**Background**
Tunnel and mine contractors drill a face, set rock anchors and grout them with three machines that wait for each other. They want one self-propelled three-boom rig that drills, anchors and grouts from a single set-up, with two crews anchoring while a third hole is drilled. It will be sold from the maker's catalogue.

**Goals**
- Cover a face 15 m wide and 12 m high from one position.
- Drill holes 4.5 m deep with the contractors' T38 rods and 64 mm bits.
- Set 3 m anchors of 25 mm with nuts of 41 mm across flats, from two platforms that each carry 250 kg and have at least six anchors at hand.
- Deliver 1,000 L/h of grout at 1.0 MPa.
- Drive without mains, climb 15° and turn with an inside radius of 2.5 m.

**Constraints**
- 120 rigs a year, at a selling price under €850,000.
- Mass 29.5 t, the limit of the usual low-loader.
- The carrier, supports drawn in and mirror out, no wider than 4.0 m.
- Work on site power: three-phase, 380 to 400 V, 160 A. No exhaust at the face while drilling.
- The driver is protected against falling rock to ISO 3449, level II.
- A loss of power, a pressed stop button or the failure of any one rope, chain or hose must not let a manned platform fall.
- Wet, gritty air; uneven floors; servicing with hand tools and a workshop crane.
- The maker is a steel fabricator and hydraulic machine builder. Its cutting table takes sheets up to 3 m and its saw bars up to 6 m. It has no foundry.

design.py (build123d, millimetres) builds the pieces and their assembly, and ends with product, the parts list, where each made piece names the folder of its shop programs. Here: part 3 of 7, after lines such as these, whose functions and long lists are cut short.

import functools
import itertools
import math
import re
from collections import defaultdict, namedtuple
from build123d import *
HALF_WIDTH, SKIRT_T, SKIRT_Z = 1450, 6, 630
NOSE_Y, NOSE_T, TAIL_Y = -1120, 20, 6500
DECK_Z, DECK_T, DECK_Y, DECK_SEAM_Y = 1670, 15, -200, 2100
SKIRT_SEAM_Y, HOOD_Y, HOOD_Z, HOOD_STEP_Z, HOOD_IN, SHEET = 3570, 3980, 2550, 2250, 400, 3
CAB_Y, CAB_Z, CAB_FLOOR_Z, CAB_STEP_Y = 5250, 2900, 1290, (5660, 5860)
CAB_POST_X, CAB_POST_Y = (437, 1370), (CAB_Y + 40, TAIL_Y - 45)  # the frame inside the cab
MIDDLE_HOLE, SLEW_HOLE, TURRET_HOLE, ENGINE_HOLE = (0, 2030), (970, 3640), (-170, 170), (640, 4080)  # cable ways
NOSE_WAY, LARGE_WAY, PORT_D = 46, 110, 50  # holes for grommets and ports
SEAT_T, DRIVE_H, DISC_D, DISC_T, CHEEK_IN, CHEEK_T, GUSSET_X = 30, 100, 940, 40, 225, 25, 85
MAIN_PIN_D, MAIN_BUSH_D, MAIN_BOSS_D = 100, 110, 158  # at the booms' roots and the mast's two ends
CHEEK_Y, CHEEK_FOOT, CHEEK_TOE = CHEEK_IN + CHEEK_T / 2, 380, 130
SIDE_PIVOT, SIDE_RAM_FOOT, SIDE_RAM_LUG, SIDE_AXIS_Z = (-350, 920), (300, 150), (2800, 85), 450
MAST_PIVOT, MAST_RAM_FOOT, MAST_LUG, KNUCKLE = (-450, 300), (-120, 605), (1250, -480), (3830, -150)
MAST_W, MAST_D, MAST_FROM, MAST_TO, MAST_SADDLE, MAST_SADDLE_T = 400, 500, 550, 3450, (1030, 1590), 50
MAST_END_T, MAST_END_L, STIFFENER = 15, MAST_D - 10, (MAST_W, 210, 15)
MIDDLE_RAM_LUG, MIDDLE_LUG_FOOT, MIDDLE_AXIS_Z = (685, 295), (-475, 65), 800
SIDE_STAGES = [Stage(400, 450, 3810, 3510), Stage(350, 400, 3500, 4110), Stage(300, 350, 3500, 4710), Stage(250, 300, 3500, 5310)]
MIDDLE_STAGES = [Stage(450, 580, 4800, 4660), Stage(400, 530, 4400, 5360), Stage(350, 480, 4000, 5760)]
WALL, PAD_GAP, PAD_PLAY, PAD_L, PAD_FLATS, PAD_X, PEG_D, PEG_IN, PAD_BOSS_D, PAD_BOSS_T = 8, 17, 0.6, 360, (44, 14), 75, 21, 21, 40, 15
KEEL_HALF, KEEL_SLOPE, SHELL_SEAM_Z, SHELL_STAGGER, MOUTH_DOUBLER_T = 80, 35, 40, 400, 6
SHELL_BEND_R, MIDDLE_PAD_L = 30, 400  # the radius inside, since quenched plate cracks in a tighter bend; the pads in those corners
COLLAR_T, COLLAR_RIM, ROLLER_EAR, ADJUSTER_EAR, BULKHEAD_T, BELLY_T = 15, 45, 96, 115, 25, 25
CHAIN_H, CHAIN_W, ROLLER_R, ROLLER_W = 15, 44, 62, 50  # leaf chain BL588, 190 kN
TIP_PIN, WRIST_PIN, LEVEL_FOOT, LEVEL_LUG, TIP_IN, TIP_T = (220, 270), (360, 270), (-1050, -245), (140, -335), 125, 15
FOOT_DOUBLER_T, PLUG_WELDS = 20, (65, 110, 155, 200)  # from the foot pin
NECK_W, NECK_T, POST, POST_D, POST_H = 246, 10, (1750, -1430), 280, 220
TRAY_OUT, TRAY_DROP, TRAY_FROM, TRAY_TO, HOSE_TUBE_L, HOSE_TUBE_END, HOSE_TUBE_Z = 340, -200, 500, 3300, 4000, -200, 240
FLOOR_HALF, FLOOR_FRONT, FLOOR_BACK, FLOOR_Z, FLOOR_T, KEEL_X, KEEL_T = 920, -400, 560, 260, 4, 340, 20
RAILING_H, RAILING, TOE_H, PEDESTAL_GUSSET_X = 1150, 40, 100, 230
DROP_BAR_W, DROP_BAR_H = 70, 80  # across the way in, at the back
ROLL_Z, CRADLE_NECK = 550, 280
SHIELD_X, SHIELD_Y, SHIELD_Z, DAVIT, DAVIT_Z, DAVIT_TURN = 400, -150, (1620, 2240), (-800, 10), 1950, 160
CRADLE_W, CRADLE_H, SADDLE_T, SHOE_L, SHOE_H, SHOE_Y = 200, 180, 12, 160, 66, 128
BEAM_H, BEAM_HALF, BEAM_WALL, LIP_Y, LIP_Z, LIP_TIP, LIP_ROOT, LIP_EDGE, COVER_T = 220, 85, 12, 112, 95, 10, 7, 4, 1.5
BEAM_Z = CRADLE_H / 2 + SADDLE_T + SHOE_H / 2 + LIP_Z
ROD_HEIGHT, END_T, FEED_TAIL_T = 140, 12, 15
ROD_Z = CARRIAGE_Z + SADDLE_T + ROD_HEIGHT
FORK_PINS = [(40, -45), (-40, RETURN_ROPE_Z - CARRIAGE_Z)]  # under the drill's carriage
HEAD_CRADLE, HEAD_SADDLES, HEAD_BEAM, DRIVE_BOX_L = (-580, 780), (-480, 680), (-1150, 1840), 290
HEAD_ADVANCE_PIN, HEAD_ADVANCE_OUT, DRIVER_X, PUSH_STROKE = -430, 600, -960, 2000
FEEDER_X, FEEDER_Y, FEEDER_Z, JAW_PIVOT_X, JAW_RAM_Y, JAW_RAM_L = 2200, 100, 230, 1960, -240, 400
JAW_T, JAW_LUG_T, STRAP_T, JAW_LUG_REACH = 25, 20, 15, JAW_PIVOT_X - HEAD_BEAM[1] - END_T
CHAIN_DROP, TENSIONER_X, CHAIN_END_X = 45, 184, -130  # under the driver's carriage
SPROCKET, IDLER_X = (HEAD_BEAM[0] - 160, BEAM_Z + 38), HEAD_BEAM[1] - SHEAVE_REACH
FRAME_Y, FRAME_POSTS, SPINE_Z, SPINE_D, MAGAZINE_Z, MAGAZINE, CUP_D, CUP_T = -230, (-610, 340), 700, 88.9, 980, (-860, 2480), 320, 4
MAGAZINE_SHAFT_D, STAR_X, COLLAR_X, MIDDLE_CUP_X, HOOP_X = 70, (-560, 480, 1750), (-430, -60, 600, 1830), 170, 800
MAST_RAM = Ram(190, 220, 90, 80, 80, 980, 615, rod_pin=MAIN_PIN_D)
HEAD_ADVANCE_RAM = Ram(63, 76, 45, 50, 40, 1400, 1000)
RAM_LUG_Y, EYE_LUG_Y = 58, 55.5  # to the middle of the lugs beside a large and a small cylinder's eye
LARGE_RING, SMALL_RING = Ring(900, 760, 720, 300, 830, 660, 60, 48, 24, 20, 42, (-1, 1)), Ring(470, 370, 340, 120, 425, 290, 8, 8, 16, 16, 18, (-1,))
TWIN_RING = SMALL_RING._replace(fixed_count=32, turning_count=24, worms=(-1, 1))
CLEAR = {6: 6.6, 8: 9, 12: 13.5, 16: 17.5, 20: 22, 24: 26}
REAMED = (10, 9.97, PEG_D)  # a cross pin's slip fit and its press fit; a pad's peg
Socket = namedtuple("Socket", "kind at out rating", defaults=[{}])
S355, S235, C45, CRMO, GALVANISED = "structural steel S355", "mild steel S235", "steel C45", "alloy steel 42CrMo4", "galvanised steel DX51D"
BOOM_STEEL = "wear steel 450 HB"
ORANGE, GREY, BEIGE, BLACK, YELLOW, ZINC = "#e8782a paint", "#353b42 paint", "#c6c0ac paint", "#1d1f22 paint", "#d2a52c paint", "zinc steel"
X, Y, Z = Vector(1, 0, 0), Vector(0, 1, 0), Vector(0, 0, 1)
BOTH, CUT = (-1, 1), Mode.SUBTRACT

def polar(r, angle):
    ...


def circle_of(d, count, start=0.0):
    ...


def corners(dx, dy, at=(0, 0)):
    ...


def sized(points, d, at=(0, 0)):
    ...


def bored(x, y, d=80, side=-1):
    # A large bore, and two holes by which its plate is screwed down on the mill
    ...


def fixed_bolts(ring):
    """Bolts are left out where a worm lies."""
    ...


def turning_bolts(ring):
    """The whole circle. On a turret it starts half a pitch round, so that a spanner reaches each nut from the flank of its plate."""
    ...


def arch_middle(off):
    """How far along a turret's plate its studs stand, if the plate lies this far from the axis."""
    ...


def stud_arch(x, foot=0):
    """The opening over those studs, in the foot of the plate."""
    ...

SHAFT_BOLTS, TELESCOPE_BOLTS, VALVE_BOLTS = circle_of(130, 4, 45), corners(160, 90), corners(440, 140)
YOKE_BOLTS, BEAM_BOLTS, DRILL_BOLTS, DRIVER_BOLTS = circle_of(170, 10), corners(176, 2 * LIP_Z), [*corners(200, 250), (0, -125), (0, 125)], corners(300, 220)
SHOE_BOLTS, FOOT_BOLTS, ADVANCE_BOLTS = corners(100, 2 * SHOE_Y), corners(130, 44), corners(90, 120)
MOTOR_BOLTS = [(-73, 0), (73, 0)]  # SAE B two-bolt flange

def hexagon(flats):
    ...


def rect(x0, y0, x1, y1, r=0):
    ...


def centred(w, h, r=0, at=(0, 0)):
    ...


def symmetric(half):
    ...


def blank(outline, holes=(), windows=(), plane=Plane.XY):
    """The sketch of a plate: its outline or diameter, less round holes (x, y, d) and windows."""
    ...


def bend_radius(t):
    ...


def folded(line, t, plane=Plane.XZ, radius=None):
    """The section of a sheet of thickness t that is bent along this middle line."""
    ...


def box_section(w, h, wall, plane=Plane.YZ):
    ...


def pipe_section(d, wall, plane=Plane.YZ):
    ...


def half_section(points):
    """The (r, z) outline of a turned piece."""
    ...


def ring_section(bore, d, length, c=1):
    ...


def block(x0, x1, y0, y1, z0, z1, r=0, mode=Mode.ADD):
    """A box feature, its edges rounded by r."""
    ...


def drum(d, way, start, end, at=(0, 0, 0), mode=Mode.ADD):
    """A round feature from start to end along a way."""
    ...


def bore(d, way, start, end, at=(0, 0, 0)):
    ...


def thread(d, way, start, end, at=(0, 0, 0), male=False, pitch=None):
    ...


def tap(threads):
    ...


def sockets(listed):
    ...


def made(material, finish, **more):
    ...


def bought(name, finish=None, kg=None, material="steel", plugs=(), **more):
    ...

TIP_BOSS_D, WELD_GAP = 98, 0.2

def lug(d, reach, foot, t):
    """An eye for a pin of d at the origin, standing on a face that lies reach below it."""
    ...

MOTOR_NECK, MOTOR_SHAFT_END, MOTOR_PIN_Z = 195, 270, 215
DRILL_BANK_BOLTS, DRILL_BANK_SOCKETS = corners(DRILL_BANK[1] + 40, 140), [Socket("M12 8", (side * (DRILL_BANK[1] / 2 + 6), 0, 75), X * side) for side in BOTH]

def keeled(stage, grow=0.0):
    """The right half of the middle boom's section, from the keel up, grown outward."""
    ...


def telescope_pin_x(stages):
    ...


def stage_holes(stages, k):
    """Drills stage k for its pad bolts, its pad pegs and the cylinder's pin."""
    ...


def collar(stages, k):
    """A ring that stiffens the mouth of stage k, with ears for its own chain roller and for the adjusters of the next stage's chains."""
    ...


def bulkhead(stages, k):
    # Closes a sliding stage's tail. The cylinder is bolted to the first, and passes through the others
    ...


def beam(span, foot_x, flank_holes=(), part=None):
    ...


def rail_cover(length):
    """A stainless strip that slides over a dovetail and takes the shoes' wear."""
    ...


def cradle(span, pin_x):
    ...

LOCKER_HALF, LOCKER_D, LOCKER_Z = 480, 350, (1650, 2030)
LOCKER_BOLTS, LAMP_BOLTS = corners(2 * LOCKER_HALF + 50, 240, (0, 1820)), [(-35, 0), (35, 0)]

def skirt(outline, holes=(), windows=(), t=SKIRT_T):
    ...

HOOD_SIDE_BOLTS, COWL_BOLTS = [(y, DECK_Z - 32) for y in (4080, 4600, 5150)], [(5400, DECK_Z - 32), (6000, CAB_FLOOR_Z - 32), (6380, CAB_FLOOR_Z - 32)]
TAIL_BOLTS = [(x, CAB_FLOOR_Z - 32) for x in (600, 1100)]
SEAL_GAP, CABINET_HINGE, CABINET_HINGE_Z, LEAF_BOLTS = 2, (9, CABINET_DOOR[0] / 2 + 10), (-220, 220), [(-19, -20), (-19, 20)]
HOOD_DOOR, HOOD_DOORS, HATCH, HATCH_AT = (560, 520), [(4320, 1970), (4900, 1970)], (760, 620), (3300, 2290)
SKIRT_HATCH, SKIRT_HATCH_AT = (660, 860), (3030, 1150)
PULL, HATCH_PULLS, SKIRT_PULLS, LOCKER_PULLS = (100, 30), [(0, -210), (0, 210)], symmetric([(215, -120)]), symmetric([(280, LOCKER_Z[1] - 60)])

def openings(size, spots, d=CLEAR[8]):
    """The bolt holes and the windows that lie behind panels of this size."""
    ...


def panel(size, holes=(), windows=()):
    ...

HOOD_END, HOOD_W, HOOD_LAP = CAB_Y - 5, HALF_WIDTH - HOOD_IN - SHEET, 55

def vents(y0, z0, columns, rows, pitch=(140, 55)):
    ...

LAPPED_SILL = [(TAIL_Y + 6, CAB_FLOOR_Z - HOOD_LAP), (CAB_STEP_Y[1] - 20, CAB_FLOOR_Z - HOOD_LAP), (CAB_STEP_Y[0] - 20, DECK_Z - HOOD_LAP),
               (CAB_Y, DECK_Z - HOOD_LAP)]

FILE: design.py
@made(S235, ORANGE)
def make_cowl_roof():
    with BuildPart() as p:
        extrude(folded([(HOOD_IN + 6, DECK_Z), (HOOD_IN + 6, HOOD_Z - 4), (HALF_WIDTH, HOOD_Z - 4)], SHEET, Plane.XZ.offset(-CAB_Y)), TAIL_Y - CAB_Y, dir=Y)
    return p.part


DOOR_EDGE, DOOR_T, DOOR_HINGES, DOOR_LOCK = 6445, SHEET + SEAL_GAP, (1500, 2025, 2550), (5360, 1950)
DOOR_BOLTS = [(DOOR_EDGE + 10 - y, at + z) for at in DOOR_HINGES for y, z in LEAF_BOLTS]
CAB_WINDOW = rect(5400, 2110, 6360, 2780, 70)
CAB_DOORWAY = [(5320, 1720), (5690, 1720), (5890, 1340), (6430, 1340), (6430, 2830), (5320, 2830)]
WINDSCREEN = centred(960, 670, 70, (925, 2445))  # it takes the same pane as the sides


@made(S235, ORANGE)
def make_cab_side():
    return skirt([(CAB_Y, CAB_Z), (TAIL_Y + 6, CAB_Z), *LAPPED_SILL], sized(COWL_BOLTS + DOOR_BOLTS, CLEAR[8]), [CAB_DOORWAY], SHEET)


@made(S235, ORANGE)
def make_cab_door():
    outline = [(5305, 1705), (5680, 1705), (5880, 1325), (DOOR_EDGE, 1325), (DOOR_EDGE, 2845), (5305, 2845)]
    return skirt(outline, [(*DOOR_LOCK, PANEL_HOLE)], [CAB_WINDOW, *vents(5980, 1420, 3, 8, (130, 55)), *vents(5460, 1860, 7, 1, (130, 0))], DOOR_T)


@made(S235, ORANGE)
def make_cab_inner_side():
    return skirt(rect(CAB_Y, DECK_Z, TAIL_Y + 6, CAB_Z), windows=[CAB_WINDOW], t=SHEET)


@made(S235, ORANGE)
def make_cab_front():
    with BuildPart() as p:
        extrude(blank(rect(HOOD_IN + SHEET, CAB_FLOOR_Z - HOOD_LAP, HALF_WIDTH, CAB_Z), sized(TAIL_BOLTS, CLEAR[8]), [WINDSCREEN], Plane.XZ), -SHEET)
    return p.part


@made(S235, ORANGE)
def make_cab_roof():
    """The roof, and the wall toward the booms."""
    with BuildPart() as p:
        extrude(folded([(CAB_Y + 4.5, DECK_Z), (CAB_Y + 4.5, CAB_Z - 4), (TAIL_Y, CAB_Z - 4)], SHEET, Plane.YZ.offset(HOOD_IN + SHEET)), HOOD_W, dir=X)
    return p.part


@made(S235, ORANGE)
def make_cab_visor():
    with BuildPart() as p:
        extrude(folded([(0, 0), (-150, 0), (-190, -40)], SHEET, Plane.YZ), 380, both=True)
    return p.part


@made(S355, ORANGE)
def make_cab_post():
    # Four posts and two side beams of the frame inside the cab
    with BuildPart() as p:
        extrude(box_section(FRAME_BAR, FRAME_BAR, 6), CAB_POST_Y[1] - CAB_POST_Y[0] - FRAME_BAR)
    return p.part


CAB_FLOOR_W = 870
SEAT_AT, SEAT_BOLTS, CONSOLE_AT = (HALF_WIDTH - CAB_FLOOR_W / 2, 5480), corners(300, 260), (HALF_WIDTH - CAB_FLOOR_W / 2, 6320)


@made(S355, GREY)
def make_cab_floor():
    line = [(CAB_Y + 8, DECK_Z + 1.5), (CAB_STEP_Y[0] + 6, DECK_Z + 1.5), (CAB_STEP_Y[1] + 6, CAB_FLOOR_Z + 1.5), (TAIL_Y - 2, CAB_FLOOR_Z + 1.5)]
    with BuildPart() as p:
        extrude(folded(line, SHEET, Plane.YZ.offset(HALF_WIDTH - CAB_FLOOR_W)), CAB_FLOOR_W - 2, dir=X)
        ways = sized([(0, 100), *(socket.at[:2] for socket in CONSOLE_SOCKETS)], 60, CONSOLE_AT)
        for x, y, d in sized(SEAT_BOLTS, CLEAR[8], SEAT_AT) + sized(SEAT_BOLTS, CLEAR[8], CONSOLE_AT) + ways:
            bore(d, Z, CAB_FLOOR_Z, CAB_Z, (x, y, 0))
        for y in CAB_POST_Y:
            block(CAB_POST_X[1] - 45, CAB_POST_X[1] + 45, y - 55, y + 55, CAB_FLOOR_Z, CAB_Z, mode=CUT)
        mirror(about=Plane.YZ, mode=Mode.REPLACE)  # the cab is on the right
    return p.part


SEAT_THREADS = [thread(8, Z, 0, 20, (x, y, 0)) for x, y in SEAT_BOLTS]
CONSOLE_SOCKETS = [Socket(kind, (x, y, -10), -Z) for kind, x, y in (("M12 8", 0, 0), ("M12 5", 0, -80), ("Deutsch 2", -85, 55), ("Deutsch 2", 85, 55))]


@bought("driver's seat with belt", "black plastic", 24, "PVC", threads=SEAT_THREADS)
def make_seat():
    with BuildPart() as p:
        block(-180, 180, -160, 160, 0, 50)
        block(-240, 240, -190, 290, 40, 150, 40)
        block(-230, 230, -200, -90, 100, 420, 40)
        tap(SEAT_THREADS)
    return p.part


@bought("driver's console with steering wheel on a hydrostatic steering unit, pedals with brake valve, light switch, status and camera display, "
        "and emergency stop button 2 NC, 24 V", "black plastic", 40, "ABS", CONSOLE_SOCKETS, threads=SEAT_THREADS)
def make_console():
    with BuildPart() as p:
        block(-180, 180, -160, 160, 0, 30)
        block(-110, 110, -40, 150, 20, 620, 20)
        block(-300, 300, -60, 160, 560, 720, 25)
        column = Vector(0, -0.6, 0.8)
        drum(50, column, 0, 190, (0, 0, 600))
        drum(340, column, 190, 215, (0, 0, 600))
        drum(24, Z, 715, 745, (0, 105, 0))
        drum(40, Z, 740, 758, (0, 105, 0))  # stop button
        sockets(CONSOLE_SOCKETS)
        tap(SEAT_THREADS)
    return p.part


@bought("laminated glass pane 1000 x 710 x 5", "clear", 8.8, "glass")
def make_side_pane():
    return skirt(rect(5380, 2090, 6380, 2800, 90), t=5)


LOCK = "quarter-turn door lock with detent, L handle and 8 mm square"


@bought(LOCK, "black plastic", 0.06, "zinc", threads=[thread(22, Z, 0, -10, male=True, pitch=1.5)])
def make_lock_housing():
    with BuildPart() as p:
        drum(32, Z, 0, 6)
        drum(22, Z, -10, 0)
        bore(14.1, Z, -10, 6)
    return p.part


@bought(LOCK, "black plastic", 0.14, "zinc", threads=[thread(6, Z, -13, 0)])
def make_lock_handle():
    with BuildPart() as p:
        drum(14, Z, -10.1, 10)
        drum(28, Z, 6.1, 36)
        block(-12, 12, 0, 120, 22, 36, 4)
        block(-4, 4, -4, 4, -13, -10)
        bore(6, Z, -13, 0)
    return p.part


@bought("rear-view mirror 170 x 340 on a weld-on arm", ORANGE, 2.6)
def make_mirror():
    with BuildPart() as p:
        block(0, 6, -15, 15, 180, 300)
        drum(18, X, 0, 410, (0, 0, 240))
        drum(16, Z, 0, 240, (395, 0, 0))
        block(310, 480, -25, 25, -170, 170, 22)
    return p.part


@made(S355, ORANGE)
def make_mast_guard():
    """One of two walls between which the mast lies when it is folded."""
    holes, windows = openings(HATCH, [HATCH_AT], 8)
    row = [(2300 + 18 * k, 2090 + 62 * k, 26) for k in range(9)]
    windows += vents(2290, 1915, 3, 4, (100, 42))
    return skirt([(2130, DECK_Z), (3920, DECK_Z), (3920, 2300), (3760, 2810, 30), (2400, 2810, 30)], holes + row, windows, 10)


@made(S235, ORANGE)
def make_guard_hatch():
    return panel(HATCH, windows=[centred(*PULL, 5, at) for at in HATCH_PULLS])


@made(S235, GREY)
def make_skirt_hatch():
    return panel(SKIRT_HATCH, windows=[centred(*PULL[::-1], 5, at) for at in SKIRT_PULLS])


@bought("flush pull 100 x 30, snap-in, for a sheet of 3", "chrome", 0.02, "ABS")
def make_flush_pull():
    w, h = PULL
    with BuildPart() as p:
        extrude(blank(centred(w + 12, h + 12, 8)), 2)
        extrude(blank(centred(w - 0.4, h - 0.4, 5)), -20)
        extrude(blank(symmetric([(h / 2 + 0.6, -SHEET - 0.1), (h / 2 - 0.4, -SHEET - 5)]), plane=Plane.YZ), 15, both=True)  # barbs
        extrude(blank(centred(w - 3.4, h - 3.4, 3.5), plane=Plane.XY.offset(2)), -20.5, mode=CUT)
    return p.part


@made(S235, ORANGE)
def make_locker_wall():
    with BuildPart() as p:
        extrude(folded(symmetric([(LOCKER_HALF + 45, -SHEET / 2), (LOCKER_HALF, -SHEET / 2), (LOCKER_HALF, -LOCKER_D)]), SHEET, Plane.XY.offset(LOCKER_Z[0])),
                LOCKER_Z[1] - LOCKER_Z[0], dir=Z)
        for x, z in LOCKER_BOLTS:
            bore(CLEAR[8], -Y, 0, SHEET, (x, 0, z))
        for at in LOCKER_PULLS:
            extrude(blank(centred(*PULL, 5, at), plane=Plane.XZ.offset(LOCKER_D)), SHEET, both=True, mode=CUT)
    return p.part


@made(S235, ORANGE)
def make_locker_plate():
    with BuildPart() as p:
        extrude(blank(rect(-LOCKER_HALF - 4, -LOCKER_D - 4, LOCKER_HALF + 4, 0, 4)), SHEET)
    return p.part


# ---- Pieces: turrets
@made(S355, ORANGE)
def make_turret_disc():
    """Its underside is faced flat within 0.1 once the turret is welded."""
    with BuildPart() as p:
        extrude(blank(DISC_D, [(0, 0, 260), *sized(turning_bolts(LARGE_RING), CLEAR[20])]), DISC_T)
    return p.part


SIDE_VALVE = (-250, 560)
CHEEK_ARCHES = [stud_arch(side * arch_middle(CHEEK_Y)) for side in BOTH]


@made(BOOM_STEEL, ORANGE)
def make_side_turret_cheek():
    with BuildPart() as p:
        holes = [*bored(*SIDE_PIVOT, MAIN_PIN_D), *sized([(x, z) for z, x in VALVE_BOLTS], 12, SIDE_VALVE), (*TURRET_HOLE, 84)]
        extrude(blank([(-CHEEK_FOOT, 0), (CHEEK_FOOT, 0), (CHEEK_FOOT, CHEEK_TOE), (*SIDE_PIVOT, 140)], holes, CHEEK_ARCHES, Plane.XZ), CHEEK_T / 2, both=True)
    return p.part


@made(S355, ORANGE)
def make_side_turret_web():
    # Its lower corners leave a spanner's way to the cheeks' arches
    with BuildPart() as p:
        extrude(blank(symmetric([(140, 0), (CHEEK_IN, 130), (CHEEK_IN, 700)]), [(0, 400, 200)], plane=Plane.YZ), 15)
    return p.part


@made(S355, ORANGE)
def make_turret_gusset():
    arch = stud_arch(arch_middle(GUSSET_X) - CHEEK_IN - CHEEK_T)
    with BuildPart() as p:
        extrude(blank([(0, 0), (190, 0), (190, 20), (20, 250), (0, 250)], windows=[arch], plane=Plane.YZ), 7.5, both=True)
    return p.part


@made(S355, ORANGE)
def make_turret_lug():
    foot = -SIDE_RAM_FOOT[1]
    arch = stud_arch(arch_middle(RAM_LUG_Y) - SIDE_RAM_FOOT[0], foot)
    with BuildPart() as p:
        extrude(blank([(-150, foot), (120, foot), (0, 0, 85)], bored(0, 0), [arch], Plane.XZ), 12.5, both=True)
    return p.part


# ---- Pieces: side booms
def side_section(k):
    stage = SIDE_STAGES[k]
    with BuildPart() as p:
        extrude(box_section(stage.w, stage.h, WALL), -stage.length)
        stage_holes(SIDE_STAGES, k)
        if stage is SIDE_STAGES[-1]:
            for x, d in ((0, 50), *((x, 25) for x in PLUG_WELDS)):
                bore(d, Y, -stage.w, stage.w, xz(TIP_PIN) + xz(LEVEL_FOOT) + X * x)
    return p.part


@made(BOOM_STEEL, ORANGE)
def make_side_section_1():
    return side_section(0)


@made(BOOM_STEEL, GREY)
def make_side_section_2():
    return side_section(1)


@made(BOOM_STEEL, GREY)
def make_side_section_3():
    return side_section(2)


@made(BOOM_STEEL, GREY)
def make_side_section_4():
    return side_section(3)


@made(S355, ORANGE)
def make_side_collar_1():
    return collar(SIDE_STAGES, 0)


@made(S355, ORANGE)
def make_side_collar_2():
    return collar(SIDE_STAGES, 1)


@made(S355, ORANGE)
def make_side_collar_3():
    return collar(SIDE_STAGES, 2)


@made(S355, GREY)
def make_side_bulkhead_2():
    return bulkhead(SIDE_STAGES, 1)


@made(S355, GREY)
def make_side_bulkhead_3():
    return bulkhead(SIDE_STAGES, 2)


@made(S355, GREY)
def make_side_bulkhead_4():
    return bulkhead(SIDE_STAGES, 3)


@made(S355, ORANGE)
def make_side_root_cheek():
    with BuildPart() as p:
        holes = [(0, 0, MAIN_BOSS_D + WELD_GAP), (telescope_pin_x(SIDE_STAGES), SIDE_AXIS_Z, 50)]
        extrude(blank([(0, 0, 130), (900, 300, 40), (600, 590, 40), (-240, 590, 40), (-240, 280, 40)], holes, plane=Plane.XZ), 10, both=True)
    return p.part


@made(S355, ORANGE)
def make_boom_belly_plate():
    with BuildPart() as p:
        extrude(blank(centred(760, 366, 30)), BELLY_T)
    return p.part

@made(S355, ORANGE)
def make_side_boom_lug():
    top = SIDE_AXIS_Z - SIDE_STAGES[0].h / 2 - BELLY_T - SIDE_RAM_LUG[1]
    with BuildPart() as p:
        extrude(blank([(0, 0, 85), (470, top - 20), (470, top), (-70, top)], bored(0, 0, side=1), plane=Plane.XZ), 12.5, both=True)
    return p.part


@made(S355, ORANGE)
def make_mouth_doubler():
    """Stiffens the flank behind a collar, where the pads bear. Its round corners clear the next mouth's pads when the boom is in."""
    with BuildPart() as p:
        extrude(blank(centred(400, 310, 40), plane=Plane.XZ), MOUTH_DOUBLER_T / 2, both=True)
    return p.part


@made(S355, GREY)
def make_foot_doubler():
    # Gives the level cylinder's foot pin a longer seat. Inside a tube it is plug-welded through the wall
    with BuildPart() as p:
        extrude(blank([(0, 0, 55), (PLUG_WELDS[-1], 0, 40)], [(0, 0, 50)], plane=Plane.XZ), FOOT_DOUBLER_T / 2, both=True)
    return p.part


@made(S355, ORANGE)
def make_tip_cheek():
    with BuildPart() as p:
        extrude(blank([(-560, -125), (20, -125), (*TIP_PIN, 75), (-200, 125), (-560, 125)], [(*TIP_PIN, 50)], plane=Plane.XZ), TIP_T / 2, both=True)
    return p.part


@made(S235, ORANGE)
def make_hose_tray():
    with BuildPart() as p:
        extrude(folded([(-80, 70), (-80, SHEET / 2), (80, SHEET / 2), (80, 70)], SHEET, Plane.YZ), TRAY_TO - TRAY_FROM)
    return p.part


@made(S235, ORANGE)
def make_tray_bracket():
    flank = SIDE_STAGES[0].w / 2
    with BuildPart() as p:
        extrude(blank([(flank, -60), (TRAY_OUT + 80, -25), (TRAY_OUT + 80, 0), (TRAY_OUT - 95, 0), (flank + 20, 130), (flank, 130)], plane=Plane.YZ), 5,
                both=True)
    return p.part


@made(S235, ORANGE)
def make_hose_tube():
    with BuildPart() as p:
        extrude(box_section(140, 100, 3), -HOSE_TUBE_L)
    return p.part


@made(S235, ORANGE)
def make_hose_tube_bracket():
    flank, top = TIP_IN + TIP_T, HOSE_TUBE_Z - 50
    with BuildPart() as p:
        extrude(blank([(flank, -20), (TRAY_OUT + 60, top - 30), (TRAY_OUT + 60, top), (TRAY_OUT - 70, top), (flank, 110)], plane=Plane.YZ), 5, both=True)
    return p.part


# The gooseneck's two edges, from the tip pin down to the post
NECK_FRONT = [(60, 65), (400, 30), (650, -300), (640, -980), (780, -1190), (POST[0] - POST_D / 2 - 1, -1238)]
NECK_BACK = [(40, -215), (340, -385), (340, -600), (290, -1020), (540, POST[1] + 18), (POST[0] - POST_D / 2 - 1, POST[1] + 18)]
NECK_COVERS = [(370, -190), (480, -880), (530, -1130)]
NECK_RIBS, NECK_RIB_H, NECK_RIB_T = (30, 125, 220, 320), 100, 15  # along the back from its upper edge


@made(S355, ORANGE)
def make_gooseneck_side():
    end = POST[0] - math.sqrt((POST_D / 2) ** 2 - (NECK_W / 2 - NECK_T) ** 2)
    outline = [(0, 0, 85), (30, -226), (255, -435, -70), (215, -860, -70), (40, -1100), (190, -1120), (200, -1200), (380, -1240), (550, POST[1] + 40, 40),
               (end, POST[1]),
               (end, POST[1] + POST_H - 12), (880, -955, -220), (610, -310, 58), (380, -10, 58)]
    with BuildPart() as p:
        extrude(blank(outline, [(0, 0, TIP_BOSS_D + WELD_GAP), (190, -1050, 60), *sized(NECK_COVERS, 120)], plane=Plane.XZ), NECK_T / 2, both=True)
    return p.part


@made(S355, ORANGE)
def make_gooseneck_front():
    with BuildPart() as p:
        extrude(folded(NECK_FRONT, 8), NECK_W / 2 - NECK_T, both=True)
    return p.part


@made(S355, ORANGE)
def make_gooseneck_back():
    with BuildPart() as p:
        extrude(folded(NECK_BACK, 8), NECK_W / 2 - NECK_T, both=True)
    return p.part


@made(S355, ORANGE)
def make_gooseneck_cover():
    with BuildPart() as p:
        extrude(blank(170, plane=Plane.XZ), 3, both=True)
    return p.part


def on_neck_back(along, off):
    """A place on the upper flat of the gooseneck's back, its z pointing into the box."""
    a, b = xz(NECK_BACK[0]), xz(NECK_BACK[1])
    return facing(a, (b - a).normalized().cross(Y), b - a) * Pos(along, 0, off)


@made(S355, ORANGE)
def make_level_lug():
    foot = [tuple(on_neck_back(along, -4).position)[::2] for along in (300, 15)]
    with BuildPart() as p:
        extrude(blank([*foot, (*LEVEL_LUG, 48)], [(*LEVEL_LUG, 50)], plane=Plane.XZ), 10, both=True)
    return p.part


@made(S355, ORANGE)
def make_gooseneck_rib():
    # Four stand behind the level lugs, and lead the cylinder's 290 kN into both sides
    with BuildPart() as p:
        extrude(blank(rect(NECK_T - NECK_W / 2, 0, NECK_W / 2 - NECK_T, NECK_RIB_H), plane=Plane.YZ), NECK_RIB_T / 2, both=True)
    return p.part


@made(S355, ORANGE)
def make_post():
    with BuildPart() as p:
        extrude(pipe_section(POST_D, 16, Plane.XY), POST_H)
    return p.part


@made(S355, ORANGE)
def make_post_bottom():
    with BuildPart() as p:
        extrude(blank(POST_D - 14, [(0, 0, 110)]), 6)
    return p.part


@made(S355, ORANGE)
def make_post_flange():
    with BuildPart() as p:
        extrude(blank(SMALL_RING.flange + 10, [(0, 0, SMALL_RING.bore), *sized(fixed_bolts(SMALL_RING), 16)]), 20)
    return p.part


# ---- Pieces: platforms
WEB_T, WEB_TOP = 8, FLOOR_Z - FLOOR_T


@made(S355, ORANGE)
def make_platform_keel():
    with BuildPart() as p:
        lightening = [centred(460, 220, 60, (0, 360))]
        extrude(blank(rect(-KEEL_X, FLOOR_FRONT + WEB_T, KEEL_X, FLOOR_BACK - WEB_T), [(0, 0, SMALL_RING.bore), *sized(turning_bolts(SMALL_RING), CLEAR[16])],
                      lightening), KEEL_T)
    return p.part


@made(S355, ORANGE)
def make_platform_web():
    with BuildPart() as p:
        holes = symmetric([(100, 128, 140), (300, 128, 140), (480, 150, 110), (630, 175, 70)])
        extrude(blank(symmetric([(KEEL_X, 0), (FLOOR_HALF, WEB_TOP - 90), (FLOOR_HALF, WEB_TOP)]), holes, plane=Plane.XZ), WEB_T / 2, both=True)
    return p.part


@made(S355, ORANGE)
def make_platform_rib():
    with BuildPart() as p:
        extrude(blank(rect(FLOOR_FRONT + WEB_T, KEEL_T, FLOOR_BACK - WEB_T, WEB_TOP), [(y, 135, 130) for y in (-220, -20, 180, 380)], plane=Plane.YZ),
                WEB_T / 2, both=True)
    return p.part


@made(S235, ORANGE)
def make_platform_end():
    with BuildPart() as p:
        extrude(box_section(50, 80, 4, Plane.XZ), (FLOOR_BACK - FLOOR_FRONT) / 2 - WEB_T, both=True)
    return p.part


@made(S235, ORANGE)
def make_platform_floor():
    with BuildPart() as p:
        extrude(blank(rect(-FLOOR_HALF, FLOOR_FRONT, FLOOR_HALF, FLOOR_BACK, 5), [(0, 0, LARGE_WAY), *sized(turning_bolts(SMALL_RING), 45)]), FLOOR_T)
    return p.part


def railing(length):
    with BuildPart() as p:
        extrude(box_section(RAILING, RAILING, 4), length / 2, both=True)
    return p.part


RAIL_POST_X, RAIL_POST_Y = FLOOR_HALF - 30, (FLOOR_FRONT + 30, FLOOR_BACK - 40)


@made(S235, ORANGE)
def make_railing_post():
    return railing(RAILING_H)


@made(S235, ORANGE)
def make_long_rail():
    return railing(2 * RAIL_POST_X - RAILING)


@made(S235, ORANGE)
def make_end_rail():
    return railing(RAIL_POST_Y[1] - RAIL_POST_Y[0] - RAILING)


@made(S235, ORANGE)
def make_drop_bar():
    # The knee rail of the way in: a channel that slides up two posts, and falls shut by its weight
    low, high = SHEET / 2, DROP_BAR_H - SHEET / 2
    with BuildPart() as p:
        extrude(folded([(DROP_BAR_W / 2, low), (-DROP_BAR_W / 2, low), (-DROP_BAR_W / 2, high), (DROP_BAR_W / 2, high)], SHEET, Plane.YZ), (RAIL_POST_X + DROP_BAR_W) / 2,
                both=True)
        for side in BOTH:
            extrude(blank(centred(RAILING + 3, RAILING + 3, 3, (side * RAIL_POST_X / 2, 0))), DROP_BAR_H, mode=CUT)
    return p.part


@made(S235, ORANGE)
def make_toe_board():
    """Runs inside the posts round half the floor, from the roll pedestal to the middle of the back."""
    off = (RAILING + SHEET) / 2
    end, front, back = RAIL_POST_X - off, RAIL_POST_Y[0] + off, RAIL_POST_Y[1] - off
    with BuildPart() as p:
        extrude(folded([(PEDESTAL_GUSSET_X + 7, front), (end, front), (end, back), (1, back)], SHEET, Plane.XY), TOE_H / 2, both=True)
    return p.part


GUARD_AT, GUARD_HALF, GUARD_H, GUARD_T = (225, 365), 510, 240, 6
GUARD_BOLTS = corners(2 * GUARD_HALF + 96, 140)


@made(S355, ORANGE)
def make_valve_guard():
    # Keeps boots and falling rock off the platform's valve bank and module
    with BuildPart() as p:
        extrude(folded(symmetric([(GUARD_HALF + 75, GUARD_T / 2), (GUARD_HALF, GUARD_T / 2), (GUARD_HALF, GUARD_H)]), GUARD_T), 130, both=True)
        for x, y in GUARD_BOLTS:
            bore(CLEAR[12], Z, 0, GUARD_T, (x, y, 0))
    return p.part


@made(S235, ORANGE)
def make_guard_mesh():
    """The diamond mesh on the side toward the rock."""
    across, up, strand = 86, 130, 9
    spots = [(i * across / 2, k * up / 2) for i in range(-9, 10) for k in range(-7, 8) if (i + k) % 2]
    diamonds = [[(y - across / 2 + strand / 2, z), (y, z - up / 2 + strand), (y + across / 2 - strand / 2, z), (y, z + up / 2 - strand)] for y, z in spots]
    with BuildPart() as p:
        extrude(blank(centred(RAIL_POST_Y[1] - RAIL_POST_Y[0], RAILING_H - 60), windows=diamonds, plane=Plane.YZ), SHEET)
    return p.part


@made(S355, GREY)
def make_roll_pedestal():
    with BuildPart() as p:
        holes = [(0, 0, SMALL_RING.bore), *sized([(y, -x) for x, y in fixed_bolts(SMALL_RING)], 16)]
        extrude(blank([(-290, FLOOR_Z - ROLL_Z), (290, FLOOR_Z - ROLL_Z), (0, 0, 265)], holes, plane=Plane.XZ), 10, both=True)
    return p.part


@made(S355, GREY)
def make_pedestal_gusset():
    with BuildPart() as p:
        extrude(blank([(0, 0), (330, 0), (330, 30), (30, 380), (0, 380)], plane=Plane.YZ), 6, both=True)
    return p.part


@made(S235, ORANGE)
def make_shield_column():
    with BuildPart() as p:
        extrude(box_section(180, 80, 3, Plane.XY), SHIELD_Z[1] - FLOOR_Z - 120)
    return p.part


@made(S235, ORANGE)
def make_shield_stay():
    return railing(SHIELD_Y - RAIL_POST_Y[0] - RAILING / 2)


@made(S235, ORANGE)
def make_shield():
    half = (SHIELD_Z[1] - SHIELD_Z[0]) / 2
    with BuildPart() as p:
        extrude(folded([(-60, -half), (-SHEET / 2, -half), (-SHEET / 2, half), (-60, half)], SHEET, Plane.YZ), 300, both=True)
    return p.part


@made(S235, ORANGE)
def make_shield_rib():
    half = (SHIELD_Z[1] - SHIELD_Z[0] - SHEET) / 2
    with BuildPart() as p:
        extrude(blank([(-58, -half), (-10, -half), (-SHEET, 7 - half), (-SHEET, half - 7), (-10, half), (-58, half)], plane=Plane.YZ), 2, both=True)
    return p.part


@made(S235, ORANGE)
def make_davit_post():
    with BuildPart() as p:
        extrude(pipe_section(SPINE_D, 5, Plane.XY), DAVIT_Z - FLOOR_Z)
    return p.part


@made(S235, ORANGE)
def make_davit_tie():
    # Leads the davit's moment into the railing
    with BuildPart() as p:
        extrude(blank(rect(RAILING / 2 - RAIL_POST_X - DAVIT[0], -60, -5, 60), [(0, 0, SPINE_D + WELD_GAP)]), 5, both=True)
    return p.part


JIB_L, JIB_H, WINCH_BOLTS = 720, 80, corners(200, 150)


@made(S235, ORANGE)
def make_davit_jib():
    with BuildPart() as p:
        extrude(box_section(100, JIB_H, 4, Plane.YZ.offset(-120)), JIB_L + 120)
    return p.part


@made(S235, ORANGE)
def make_winch_seat():
    with BuildPart() as p:
        extrude(blank(centred(280, 300, 10), sized(WINCH_BOLTS, CLEAR[8])), 8)
    return p.part


WINCH, WINCH_Z, DRUM_D, HOOK_DROP, HOOK_TRAVEL = "rope winch with hydraulic motor and brake, 200 kg", 100, 110, 330, 3000


@bought(WINCH, "#d9d6cc paint", 9, threads=[thread(8, Z, 0, 14, (x, y, 0)) for x, y in WINCH_BOLTS])
def make_winch():
    with BuildPart() as p:
        extrude(blank(centred(230, 180, 10), sized(WINCH_BOLTS, 8)), 14)
        for y in (-120, 60):
            extrude(blank([(-70, 12), (70, 12), (0, WINCH_Z, 80)], plane=Plane.XZ.offset(-y)), -60)
        bore(30.1, Y, -90, 90, (0, 0, WINCH_Z))
    return p.part


@bought(WINCH, "steel", 3)
def make_winch_drum():
    with BuildPart() as p:
        drum(DRUM_D, Y, -59.9, 59.9)
        drum(30, Y, -89, 89)
    return p.part


@bought("eye hook 250 kg", ZINC, 0.3)
def make_hook():
    with BuildPart() as p:
        extrude(blank([(0, -12, 18), (0, -85, 36)], [(0, -12, 18), (0, -85, 42)], [[(0, -85, 12), (50, -50, 12)]], Plane.XZ), 7, both=True)
    return p.part


@made(S235, ORANGE)
def make_winch_guard():
    with BuildPart() as p:
        extrude(folded([(-130, 0), (-130, 200), (130, 200), (130, 0)], SHEET), 140, both=True)
        extrude(blank(centred(120, 40, 10, (0, WINCH_Z + DRUM_D / 2)), plane=Plane.YZ), 140, both=True, mode=CUT)
    return p.part


GROUT_VALVE, GROUT_VALVE_X, GROUT_VALVE_Z = "ball valve DN25, 40 bar, with weld-on foot and claw couplings", 260, 45


@bought(GROUT_VALVE, ZINC, 1.6)
def make_grout_valve():
    axis = (0, 0, GROUT_VALVE_Z)
    with BuildPart() as p:
        block(-30, 30, -12, 12, 0, 20)
        block(-38, 38, -36, 36, 14, 80, 2)
        drum(42, X, -75, 75, axis)
        for side in BOTH:
            drum(60, X * side, 75, 95, axis)
        block(-18, -10, -33, -24, 78, 92)  # the lever's stops
        block(24, 33, 10, 18, 78, 92)
        bore(25, X, -95, 95, axis)
        bore(14.1, Z, 60, 80)
        bore(22.2, Z, 59.9, 68.1)
    return p.part


@bought(GROUT_VALVE, "#c0281e paint", 0.2)
def make_grout_lever():
    with BuildPart() as p:
        drum(22, Z, 60, 68)
        drum(14, Z, 60, 90)
        block(-10, 10, -150, 10, 84, 90)
    return p.part


# ---- Pieces: bolting heads
@made(S355, GREY)
def make_drive_flange():
    """The feed's roll arm uses all of its holes, a bolting head every third."""
    with BuildPart() as p:
        extrude(blank(SMALL_RING.ring, [(0, 0, SMALL_RING.bore), *sized(turning_bolts(TWIN_RING), CLEAR[16])]), 20)
    return p.part


@made(S355, GREY)
def make_cradle_neck():
    with BuildPart() as p:
        extrude(box_section(180, 140, 12, Plane.XY), CRADLE_NECK - 20 - CRADLE_W / 2)
    return p.part


@made(S355, ORANGE)
def make_head_cradle():
    return cradle(HEAD_CRADLE, HEAD_ADVANCE_PIN)


PUSH_STOP, STOP_BOLTS = (DRIVER_X + PUSH_STROKE + SHOE_L / 2 + 45, 45), [(-22, 0), (22, 0)]


@made(S235, ORANGE)
def make_push_stop():
    with BuildPart() as p:
        extrude(blank(rect(-45, -25, 45, 36), sized(STOP_BOLTS, CLEAR[16])), 25)
    return p.part


@made("aluminium 6061-T6", "aluminium")
def make_head_beam():
    """Both flanks are tapped, so that one beam serves either head."""
    flanks = [(post + x, z, 12) for post in FRAME_POSTS for x, z in FOOT_BOLTS] + sized(STOP_BOLTS, 16, PUSH_STOP)
    return beam(HEAD_BEAM, HEAD_ADVANCE_PIN + HEAD_ADVANCE_RAM.closed + HEAD_ADVANCE_OUT, flanks)


@made("stainless steel 304", "stainless steel")
def make_head_rail_cover():
    return rail_cover(HEAD_BEAM[1] - HEAD_BEAM[0])


@made(S355, ORANGE)
def make_drive_box_flange():
    with BuildPart() as p:
        extrude(blank(rect(-120, -110, 120, 150, 10), sized(BEAM_BOLTS, CLEAR[8]), [rect(-30, -36, 30, 118, 10)], Plane.YZ), END_T)
    return p.part


DRIVE_BOX_HALF = 70


@made(S355, ORANGE)
def make_drive_box_side():
    x = SPROCKET[0] - HEAD_BEAM[0] + END_T
    with BuildPart() as p:
        extrude(blank(rect(-DRIVE_BOX_L, -75, 0, 135), [(x, SPROCKET[1] - BEAM_Z, 102), *sized(MOTOR_BOLTS, 12, (x, SPROCKET[1] - BEAM_Z))], plane=Plane.XZ),
                END_T / 2, both=True)
    return p.part


@made(S355, ORANGE)
def make_drive_box_end():
    with BuildPart() as p:
        extrude(blank(symmetric([(50, -140, 15), (110, -85, 15), (110, 150, 15)]), plane=Plane.YZ), END_T)
    return p.part


@made(S355, ORANGE)
def make_lifting_eye():
    return lug(40, 50, 120, 15)


CHAIN_MOTOR = "hydraulic orbital motor 250 cm3 with brake and 11-tooth sprocket for chain 16B-1, 700 N m"
SPROCKET_TEETH = [polar(r, 360 / 11 * k + turn) for k in range(11) for r, turn in ((38, -10), (50, -2), (50, 2), (38, 10))]


@bought(CHAIN_MOTOR, ORANGE, 24)
def make_chain_motor():
    with BuildPart() as p:
        extrude(blank([(-73, 0, 18), (0, 0, 60), (73, 0, 18), (0, 0, 60)], sized(MOTOR_BOLTS, CLEAR[12])), 15)
        drum(101.6, Z, -8, 100)
        drum(120, Z, 100, 210)
        block(-45, 45, -45, 45, 210, 295, 8)
        bore(32.1, Z, -8, 60)
        bore(50.2, Z, 39.9, 60.1)
    return p.part


@bought(CHAIN_MOTOR, "steel", 2)
def make_chain_sprocket():
    with BuildPart() as p:
        drum(32, Z, -DRIVE_BOX_HALF, 60)
        drum(50, Z, 40, 60)
        extrude(blank(SPROCKET_TEETH, plane=Plane.XY.offset(-DRIVE_BOX_HALF)), 7, both=True)
    return p.part


@bought("idler sprocket, 11 teeth for chain 16B-1, on a sealed needle bearing of 50", "steel", 0.8)
def make_idler_sprocket():
    with BuildPart() as p:
        extrude(blank(SPROCKET_TEETH), 7, both=True)
        drum(66, Z, -ROLLER_W / 2, ROLLER_W / 2)
        bore(50, Z, -ROLLER_W / 2, ROLLER_W / 2)
    return p.part


@made(S355, ORANGE)
def make_driver_carriage():
    with BuildPart() as p:
        extrude(blank(centred(380, 300, 15), [*sized(SHOE_BOLTS, CLEAR[12]), *sized(DRIVER_BOLTS, 12)]), SADDLE_T)
    return p.part


@made(S355, ORANGE)
def make_chain_anchor():
    """Lengthwise it takes the push chain's connecting link, or the forks of both feed ropes; across, the chain's adjuster."""
    holes = [(-46, -CHAIN_DROP, 8.5), (0, -CHAIN_DROP, CLEAR[20]), *sized(FORK_PINS, 12.5)]
    with BuildPart() as p:
        extrude(blank(rect(-60, -70, 60, 0), holes, plane=Plane.XZ), END_T / 2, both=True)
    return p.part


DRIVER = "hydraulic motor with bearing head, long spindle and torque sensor, 500 N m, 300 rpm"
DRIVER_NOSE, DRIVER_PIN_X, TORQUE_TUBE_L = 210, 245, 1225
SPINDLE_PILOT, ANCHOR_FORK_R = 320, 36  # on so long a pilot the socket droops 2 mm, and it has 5 in the feeder's fork
SOCKET_D, SOCKET_L, SOCKET_SPIGOT, SOCKET_DEPTHS, SOCKET_FLATS, SOCKET_BORE = 62, 100, (32, 60), (35, 80), 41.5, 42


@bought(DRIVER, ORANGE, 46)
def make_anchor_driver():
    with BuildPart() as p:
        extrude(blank(centred(340, 250, 15), sized(DRIVER_BOLTS, CLEAR[12]), [centred(170, 80, 10, (0, side * 140)) for side in BOTH],
                      Plane.XY.offset(-ROD_HEIGHT)), 15)
        block(-120, 120, -65, 65, 15 - ROD_HEIGHT, 0)
        drum(170, X, -140, 140)
        drum(110, X, 140, DRIVER_NOSE)
        drum(130, X, -420, -140)
        drum(70, X, -560, -420)  # ports
        bore(32.1, X, 100, DRIVER_NOSE)
        bore(50.2, X, 99.9, 120.1)
    return p.part


@bought(DRIVER, "steel", 2.9)
def make_driver_spindle():
    with BuildPart() as p:
        drum(31.96, X, 100, DRIVER_NOSE + 5 + SPINDLE_PILOT)
        drum(50, X, 100, 120)
        bore(10, Z, -16, 16, (DRIVER_PIN_X, 0, 0))
    return p.part


@made(S355, ORANGE)
def make_torque_tube():
    with BuildPart() as p:
        extrude(pipe_section(48.3, 8), TORQUE_TUBE_L)
        for x in (DRIVER_PIN_X - DRIVER_NOSE - 5, TORQUE_TUBE_L - SOCKET_SPIGOT[1] / 2):
            bore(10, Z, -25, 25, (x, 0, 0))
    return p.part


@made(CRMO, "blackened steel")
def make_anchor_socket():
    # Takes the 41 mm nut of an R25 anchor, and the anchor's tail. It is pinned in the torque tube, so that one of 36 for M24 can take its place
    (d, length), (nut_depth, tail_depth), r = SOCKET_SPIGOT, SOCKET_DEPTHS, SOCKET_D / 2
    with BuildPart() as p:
        revolve(half_section([(0, -length), (d / 2 - 1, -length), (d / 2, 1 - length), (d / 2, 0), (24, 0), (r, 20), (r, SOCKET_L - 8), (r - 3, SOCKET_L),
                              (0, SOCKET_L)]), Axis.Z)
        bore(SOCKET_BORE, Z, SOCKET_L - tail_depth, SOCKET_L)
        extrude(blank(hexagon(SOCKET_FLATS), plane=Plane.XY.offset(SOCKET_L)), -nut_depth, mode=CUT)
        bore(REAMED[1], X, -d, d, Z * -length / 2)
    return p.part


@made(S355, ORANGE)
def make_feeder_wall():
    """Its fork takes an anchor until the wheels close, and lets the socket pass."""
    shelf, rod = FEEDER_Z - BEAM_Z + (JAW_T + STRAP_T) / 2, ROD_Z - BEAM_Z
    with BuildPart() as p:
        outline = symmetric([(120, -110), (290, -30), (290, shelf), (170, shelf), (170, 110), (60, 150), (60, rod + 30)])
        extrude(blank(outline, sized(BEAM_BOLTS, CLEAR[8]), [[(0, rod, ANCHOR_FORK_R), (0, rod + 80, 50)]], Plane.YZ), END_T)
    return p.part


FEEDER_ROOT = HEAD_BEAM[1] + END_T


@made(S355, ORANGE)
def make_feeder_jaw():
    wheel, lever = FEEDER_X - JAW_PIVOT_X, JAW_RAM_Y + FEEDER_Y
    with BuildPart() as p:
        holes = [(0, 0, 30), (0, lever, 30), (wheel, 0, 102), *sized(MOTOR_BOLTS, 12, (wheel, 0))]
        extrude(blank([(0, 0, 45), (0, lever, 40), (wheel + 75, -45, 30), (wheel + 75, 30, 30), (wheel - 60, 45, 30)], holes), JAW_T)
    return p.part


@made(S355, ORANGE)
def make_jaw_lug():
    """In pairs, for the jaws and the davit's sheave."""
    return lug(30, JAW_LUG_REACH, 110, JAW_LUG_T)


@made(S355, ORANGE)
def make_jaw_strap():
    """Holds a jaw cylinder's foot, and on the drill feed the upper end of a sheave's pin."""
    return lug(30, HEAD_BEAM[1] - JAW_PIVOT_X + JAW_RAM_L, 96, STRAP_T)


@made(C45, "#8a7358 paint")
def make_friction_wheel():
    groove = ROD_Z - FEEDER_Z - JAW_T - MOTOR_NECK - 2
    with BuildPart() as p:
        revolve(half_section([(17, 0), (30, 0), (30, groove - 30), (74, groove - 30), (74, groove - 26), (66, groove - 3), (66, groove + 3), (74, groove + 26),
                              (74, groove + 30), (16, groove + 30), (16, 1)]), Axis.Z)
        bore(10, X, -30, 30, (0, 0, MOTOR_PIN_Z - MOTOR_NECK - 2))
    return p.part


FRAME_BAR, ARM_PLATE_T = 60, 15


@made(S235, ORANGE)
def make_frame_foot():
    with BuildPart() as p:
        extrude(blank(centred(170, 90, 10), sized(FOOT_BOLTS, CLEAR[12]), plane=Plane.XZ), END_T / 2, both=True)
    return p.part


def frame_bar(length):
    with BuildPart() as p:
        extrude(box_section(FRAME_BAR, FRAME_BAR, 5), length)
    return p.part


@made(S355, ORANGE)
def make_frame_stub():
    return frame_bar(-FRAME_Y - FRAME_BAR / 2 - BEAM_HALF - END_T)


@made(S355, ORANGE)
def make_frame_rail():
    return frame_bar(FRAME_POSTS[1] - FRAME_POSTS[0] + 80)


@made(S355, ORANGE)
def make_frame_post():
    return frame_bar(SPINE_Z - 80 - BEAM_Z - FRAME_BAR / 2)


@made(S355, ORANGE)
def make_spine_eye():
    with BuildPart() as p:
        extrude(blank([(-32, -80), (32, -80), (0, 0, 68)], [(0, 0, SPINE_D + WELD_GAP)], plane=Plane.YZ), 10, both=True)
    return p.part


@made(S355, ORANGE)
def make_magazine_spine():
    with BuildPart() as p:
        extrude(pipe_section(SPINE_D, 8), MAGAZINE[1] - MAGAZINE[0] + 130)
    return p.part


@made(S235, ORANGE)
def make_spine_cap():
    with BuildPart() as p:
        extrude(blank(82), SHEET)
    return p.part


INDEXER_BOLTS = circle_of(230, 4, 45)


@made(S355, ORANGE)
def make_magazine_arm():
    spine = (FRAME_Y, SPINE_Z - MAGAZINE_Z)
    with BuildPart() as p:
        extrude(blank([(*spine, 66), (0, 0, 80)], plane=Plane.YZ), ARM_PLATE_T)
        drum(CUP_D + 16, X, 0, ARM_PLATE_T)
        for y, z, d in [(*spine, SPINE_D + WELD_GAP), (0, 0, 100), *sized(INDEXER_BOLTS, 12)]:
            bore(d, X, 0, ARM_PLATE_T, (0, y, z))
    return p.part


def cup(length):
    with BuildPart() as p:
        extrude(pipe_section(CUP_D, CUP_T), length)
    return p.part


@made(S235, ORANGE)
def make_short_cup():
    return cup(130)


LONG_CUP_L, CUP_WINDOW, CUP_WINDOW_TURN = 360, (30, 170), 50


@made(S235, ORANGE)
def make_long_cup():
    """Rolled from sheet, with a window opposite its seam."""
    with BuildPart() as p:
        add(cup(LONG_CUP_L))
        wedge = [(0, 0), *(polar(CUP_D, side * CUP_WINDOW_TURN / 2) for side in BOTH)]
        extrude(blank(wedge, plane=Plane.YZ.offset(CUP_WINDOW[0])), CUP_WINDOW[1] - CUP_WINDOW[0], mode=CUT)
    return p.part


INDEXER = "hydraulic index motor with planetary gearbox and brake, 400 N m"


@bought(INDEXER, ORANGE, 16)
def make_index_drive():
    with BuildPart() as p:
        extrude(blank(260, sized(INDEXER_BOLTS, CLEAR[12])), 15)
        drum(190, Z, 15, 85)
        fillet(p.edges().sort_by(Axis.Z)[-1], 10)
        bore(60.1, Z, 0, 40)
        bore(80.2, Z, 19.9, 40.1)
    return p.part


@bought(INDEXER, "steel", 4)
def make_index_shaft():
    with BuildPart() as p:
        drum(59.8, Z, -220, 40)
        drum(80, Z, 20, 40)
        bore(10, X, -30, 30, (0, 0, -190))
    return p.part


@bought("flanged stub bearing 60 mm, four bolts on 230", ORANGE, 11)
def make_magazine_bearing():
    with BuildPart() as p:
        extrude(blank(260, sized(INDEXER_BOLTS, CLEAR[12])), 15)
        drum(190, Z, 15, 55)
        fillet(p.edges().sort_by(Axis.Z)[-1], 10)
        drum(59.6, Z, -100, 0)
    return p.part


@made(S355, BEIGE)
def make_magazine_shaft():
    with BuildPart() as p:
        extrude(pipe_section(MAGAZINE_SHAFT_D, 5), MAGAZINE[1] - MAGAZINE[0] - 4)
        bore(10, Z, -40, 40, (190 - ARM_PLATE_T - 2, 0, 0))
    return p.part


STAR_D, ANCHOR_R, KEEPER_T, KEEPER_BOLTS = 300, 105, 8, circle_of(124, 4, 45)


@made(S235, ORANGE)
def make_star_wheel():
    """Eight notches, each for a 25 mm anchor 3 m long: a worker slides it into the long cup and pulls it out sideways."""
    with BuildPart() as p:
        notches = [[(*polar(ANCHOR_R, 45 * k + 22.5), 14), (*polar(165, 45 * k + 22.5), 17)] for k in range(8)]
        extrude(blank(STAR_D, [(0, 0, MAGAZINE_SHAFT_D + WELD_GAP), *sized(KEEPER_BOLTS, 8)], notches, Plane.YZ), 10)
    return p.part

@made("rubber NBR", "black rubber")
def make_anchor_keeper():
    # Half a disc on an outer star wheel. Its seats of 23 grip four anchors against sliding, and its lips keep them in at any roll
    turns = [45 * k + 22.5 for k in range(4)]
    mouths = [[(*polar(ANCHOR_R, turn), 6), (*polar(165, turn), 17)] for turn in turns]
    holes = [(0, 0, MAGAZINE_SHAFT_D + 16), *sized([polar(ANCHOR_R, turn) for turn in turns], 23), *sized(KEEPER_BOLTS[:2], CLEAR[8])]
    with BuildPart() as p:
        extrude(blank(STAR_D, holes, [*mouths, rect(-STAR_D, -STAR_D, STAR_D, 1)], Plane.YZ), -KEEPER_T)
    return p.part


@made(S235, ORANGE)
def make_magazine_stave():
    """Eight of them make the middle drum, with a gap over each notch."""
    with BuildPart() as p:
        extrude(blank(rect(0, -36, 130, 36), plane=Plane.XY.offset(140)), 4)
    return p.part


@made(S235, BEIGE)
def make_magazine_collar():
    with BuildPart() as p:
        revolve(ring_section(MAGAZINE_SHAFT_D + WELD_GAP, 128, 70, 4), Axis.Z)
    return p.part


HOOP_R, HOOP_D, HOOP_TURN = 170, 20, 170


@made(S235, BEIGE)
def make_magazine_hoop():
    """Keeps the anchors in their notches: up from the spine, and over the shaft."""
    with BuildPart() as p:
        with BuildLine(Plane.YZ):
            leg = Line((0, 0), (0, HOOP_LEG))
            JernArc(leg @ 1, leg % 1, HOOP_R, -HOOP_TURN)
        sweep(blank(HOOP_D))
    return p.part


HOOP_SPAN = math.hypot(FRAME_Y, MAGAZINE_Z - SPINE_Z)
HOOP_LEG = math.sqrt(HOOP_SPAN ** 2 - HOOP_R ** 2) - SPINE_D / 2
HOOP_LEAN = math.degrees(math.asin(-FRAME_Y / HOOP_SPAN) - math.asin(HOOP_R / HOOP_SPAN))


# ---- Pieces: middle turret and mast
MAST_RAM_Y, MAST_CHEEK_T = RAM_LUG_Y + 13 + MAST_RAM.eye / 2, 20
MAST_BLOCK_Y = 2 * MAST_RAM_Y - RAM_LUG_Y + 67.5  # its bar stands out from the outer lug
VALVE_SHELF_X, VALVE_SHELF_Z, VALVE_HOOD_BOLTS = 700, 60, corners(280, 830)


@made(BOOM_STEEL, ORANGE)
def make_middle_turret_cheek():
    with BuildPart() as p:
        outline = [(-CHEEK_FOOT, 0), (CHEEK_FOOT, 0), (CHEEK_FOOT, CHEEK_TOE), (250, 310, 70), (*MAST_RAM_FOOT, 100), (*MAST_PIVOT, 125)]
        holes = bored(*MAST_PIVOT, MAIN_PIN_D) + bored(*MAST_RAM_FOOT, MAIN_PIN_D)
        extrude(blank(outline, holes, CHEEK_ARCHES, Plane.XZ), CHEEK_T / 2, both=True)
    return p.part


@made(BOOM_STEEL, ORANGE)
def make_mast_ram_lug():
    # It straddles the turret's hose way, and ends inside the bolt circle
    way, foot = 135, 290
    with BuildPart() as p:
        outline = [(-foot, 0), (-way, 0), (0, 60, -way), (way, 0), (foot, 0), (foot, 125), (*MAST_RAM_FOOT, 95)]
        extrude(blank(outline, bored(*MAST_RAM_FOOT, MAIN_PIN_D), plane=Plane.XZ), 12.5, both=True)
    return p.part


@made(S235, ORANGE)
def make_valve_shelf():
    with BuildPart() as p:
        extrude(folded([(410 - VALVE_SHELF_X, -VALVE_SHELF_Z), (410 - VALVE_SHELF_X, -4), (190, -4)], 8), 215, both=True)
        block(-190, 190, -435, 435, -8, 0)
        for x, y, d in sized([(x, y) for y, x in DRILL_BANK_BOLTS], CLEAR[12]) + sized(VALVE_HOOD_BOLTS, 8):
            bore(d, Z, -8, 0, (x, y, 0))
    return p.part


@made(S235, ORANGE)
def make_valve_hood():
    with BuildPart() as p:
        extrude(folded(symmetric([(435, SHEET / 2), (390, SHEET / 2), (390, 270), (340, 320)]), SHEET, Plane.YZ), 180, both=True)
        brow = 180 + bend_radius(SHEET) + SHEET
        extrude(folded([(170, 320), (brow + SHEET / 2, 320), (brow + SHEET / 2, 300)], SHEET), 330, both=True)
        extrude(blank(symmetric([(393, 200), (393, 272), (355, 310)]), plane=Plane.YZ.offset(brow)), SHEET)
        for x, y in VALVE_HOOD_BOLTS:
            bore(CLEAR[8], Z, 0, SHEET, (x, y, 0))
    return p.part


@made(S355, ORANGE)
def make_mast_tube():
    with BuildPart() as p:
        extrude(box_section(MAST_W, MAST_D, 12, Plane.YZ.offset(MAST_FROM)), MAST_TO - MAST_FROM)
    return p.part


@made(S355, ORANGE)
def make_mast_end():
    with BuildPart() as p:
        extrude(blank(centred(MAST_W, MAST_END_L, 20), [(0, 0, 22)], plane=Plane.YZ), MAST_END_T)
    return p.part


@made(S355, ORANGE)
def make_stiffener_plate():
    """The cross wall at each of the mast's pins, the roll arm's web, and the doubler where a leg's tail pad bears on its sleeve."""
    with BuildPart() as p:
        extrude(blank(centred(*STIFFENER[:2])), STIFFENER[2])
    return p.part


@made(S355, ORANGE)
def make_mast_foot_cheek():
    with BuildPart() as p:
        outline = [(0, 0, 135), (650, 180, 40), (1550, 120, 40), *((x, -MAST_D / 2 - MAST_SADDLE_T) for x in MAST_SADDLE[::-1])]
        extrude(blank(outline, [(0, 0, MAIN_BOSS_D + WELD_GAP)], plane=Plane.XZ), MAST_CHEEK_T / 2, both=True)
    return p.part


@made(S355, ORANGE)
def make_mast_head_cheek():
    root = MAST_TO - KNUCKLE[0]
    with BuildPart() as p:
        outline = [(0, 0, 135), (root, 330, 40), (root - 500, 330, 40), (root - 500, -30, 40)]
        extrude(blank(outline, [(0, 0, MAIN_BOSS_D + WELD_GAP)], plane=Plane.XZ), MAST_CHEEK_T / 2, both=True)
    return p.part


@made(S355, ORANGE)
def make_mast_saddle():
    # Bridges the foot cheeks, and carries the lugs of three cylinders
    with BuildPart() as p:
        extrude(blank(rect(MAST_SADDLE[0], -MAST_W / 2, MAST_SADDLE[1], MAST_W / 2)), MAST_SADDLE_T)
    return p.part


@made(BOOM_STEEL, ORANGE)
def make_mast_lug():
    foot = MAST_LUG[1] + MAST_D / 2 + MAST_SADDLE_T
    with BuildPart() as p:
        extrude(blank([(-135, foot), (180, foot), (0, 0, 85)], bored(0, 0), plane=Plane.XZ), 12.5, both=True)
    return p.part


# ---- Pieces: middle boom
def shell(k, upper, front):
    # A quarter of a section: the laser's table takes 3000, so each half shell is two lengths, with their butt welds staggered
    stage = MIDDLE_STAGES[k]
    keel, chine, top = keeled(stage, -WALL / 2)
    seam, butt = (top[0], SHELL_SEAM_Z), SHELL_STAGGER * upper - stage.length / 2
    with BuildPart() as p:
        section = folded(symmetric([seam, top] if upper else [seam, chine, keel]), WALL, Plane.YZ.offset(butt), SHELL_BEND_R)
        extrude(section, (0 if front else -stage.length) - butt, dir=X)
        stage_holes(MIDDLE_STAGES, k)
    return p.part


@made(BOOM_STEEL, ORANGE)
def make_rear_keel_shell_1():
    return shell(0, upper=False, front=False)


@made(BOOM_STEEL, ORANGE)
def make_front_keel_shell_1():
    return shell(0, upper=False, front=True)


@made(BOOM_STEEL, ORANGE)
def make_rear_top_shell_1():
    return shell(0, upper=True, front=False)


@made(BOOM_STEEL, ORANGE)
def make_front_top_shell_1():
    return shell(0, upper=True, front=True)


@made(BOOM_STEEL, GREY)
def make_rear_keel_shell_2():
    return shell(1, upper=False, front=False)


@made(BOOM_STEEL, GREY)
def make_front_keel_shell_2():
    return shell(1, upper=False, front=True)


@made(BOOM_STEEL, GREY)
def make_rear_top_shell_2():
    return shell(1, upper=True, front=False)


@made(BOOM_STEEL, GREY)
def make_front_top_shell_2():
    return shell(1, upper=True, front=True)


@made(BOOM_STEEL, GREY)
def make_keel_shell_3():
    """The front one is turned end for end, and its peg holes drain the tip."""
    return shell(2, upper=False, front=False)


@made(BOOM_STEEL, GREY)
def make_rear_top_shell_3():
    return shell(2, upper=True, front=False)


@made(BOOM_STEEL, GREY)
def make_front_top_shell_3():
    return shell(2, upper=True, front=True)


@made(S355, ORANGE)
def make_middle_collar_1():
    return collar(MIDDLE_STAGES, 0)


@made(S355, ORANGE)
def make_middle_collar_2():
    return collar(MIDDLE_STAGES, 1)


@made(S355, GREY)
def make_middle_bulkhead_2():
    return bulkhead(MIDDLE_STAGES, 1)


@made(S355, GREY)
def make_middle_bulkhead_3():
    return bulkhead(MIDDLE_STAGES, 2)


@made(BOOM_STEEL, ORANGE)
def make_middle_root_cheek():
    with BuildPart() as p:
        holes = [*bored(0, 0, MAIN_PIN_D, side=1), (telescope_pin_x(MIDDLE_STAGES), MIDDLE_AXIS_Z, 50)]
        extrude(blank([(0, 0, 170), (620, 370, -230), (950, 680, 40), (800, 1010, 40), (-80, 1010, 40)], holes, plane=Plane.XZ), CHEEK_T / 2, both=True)
    return p.part
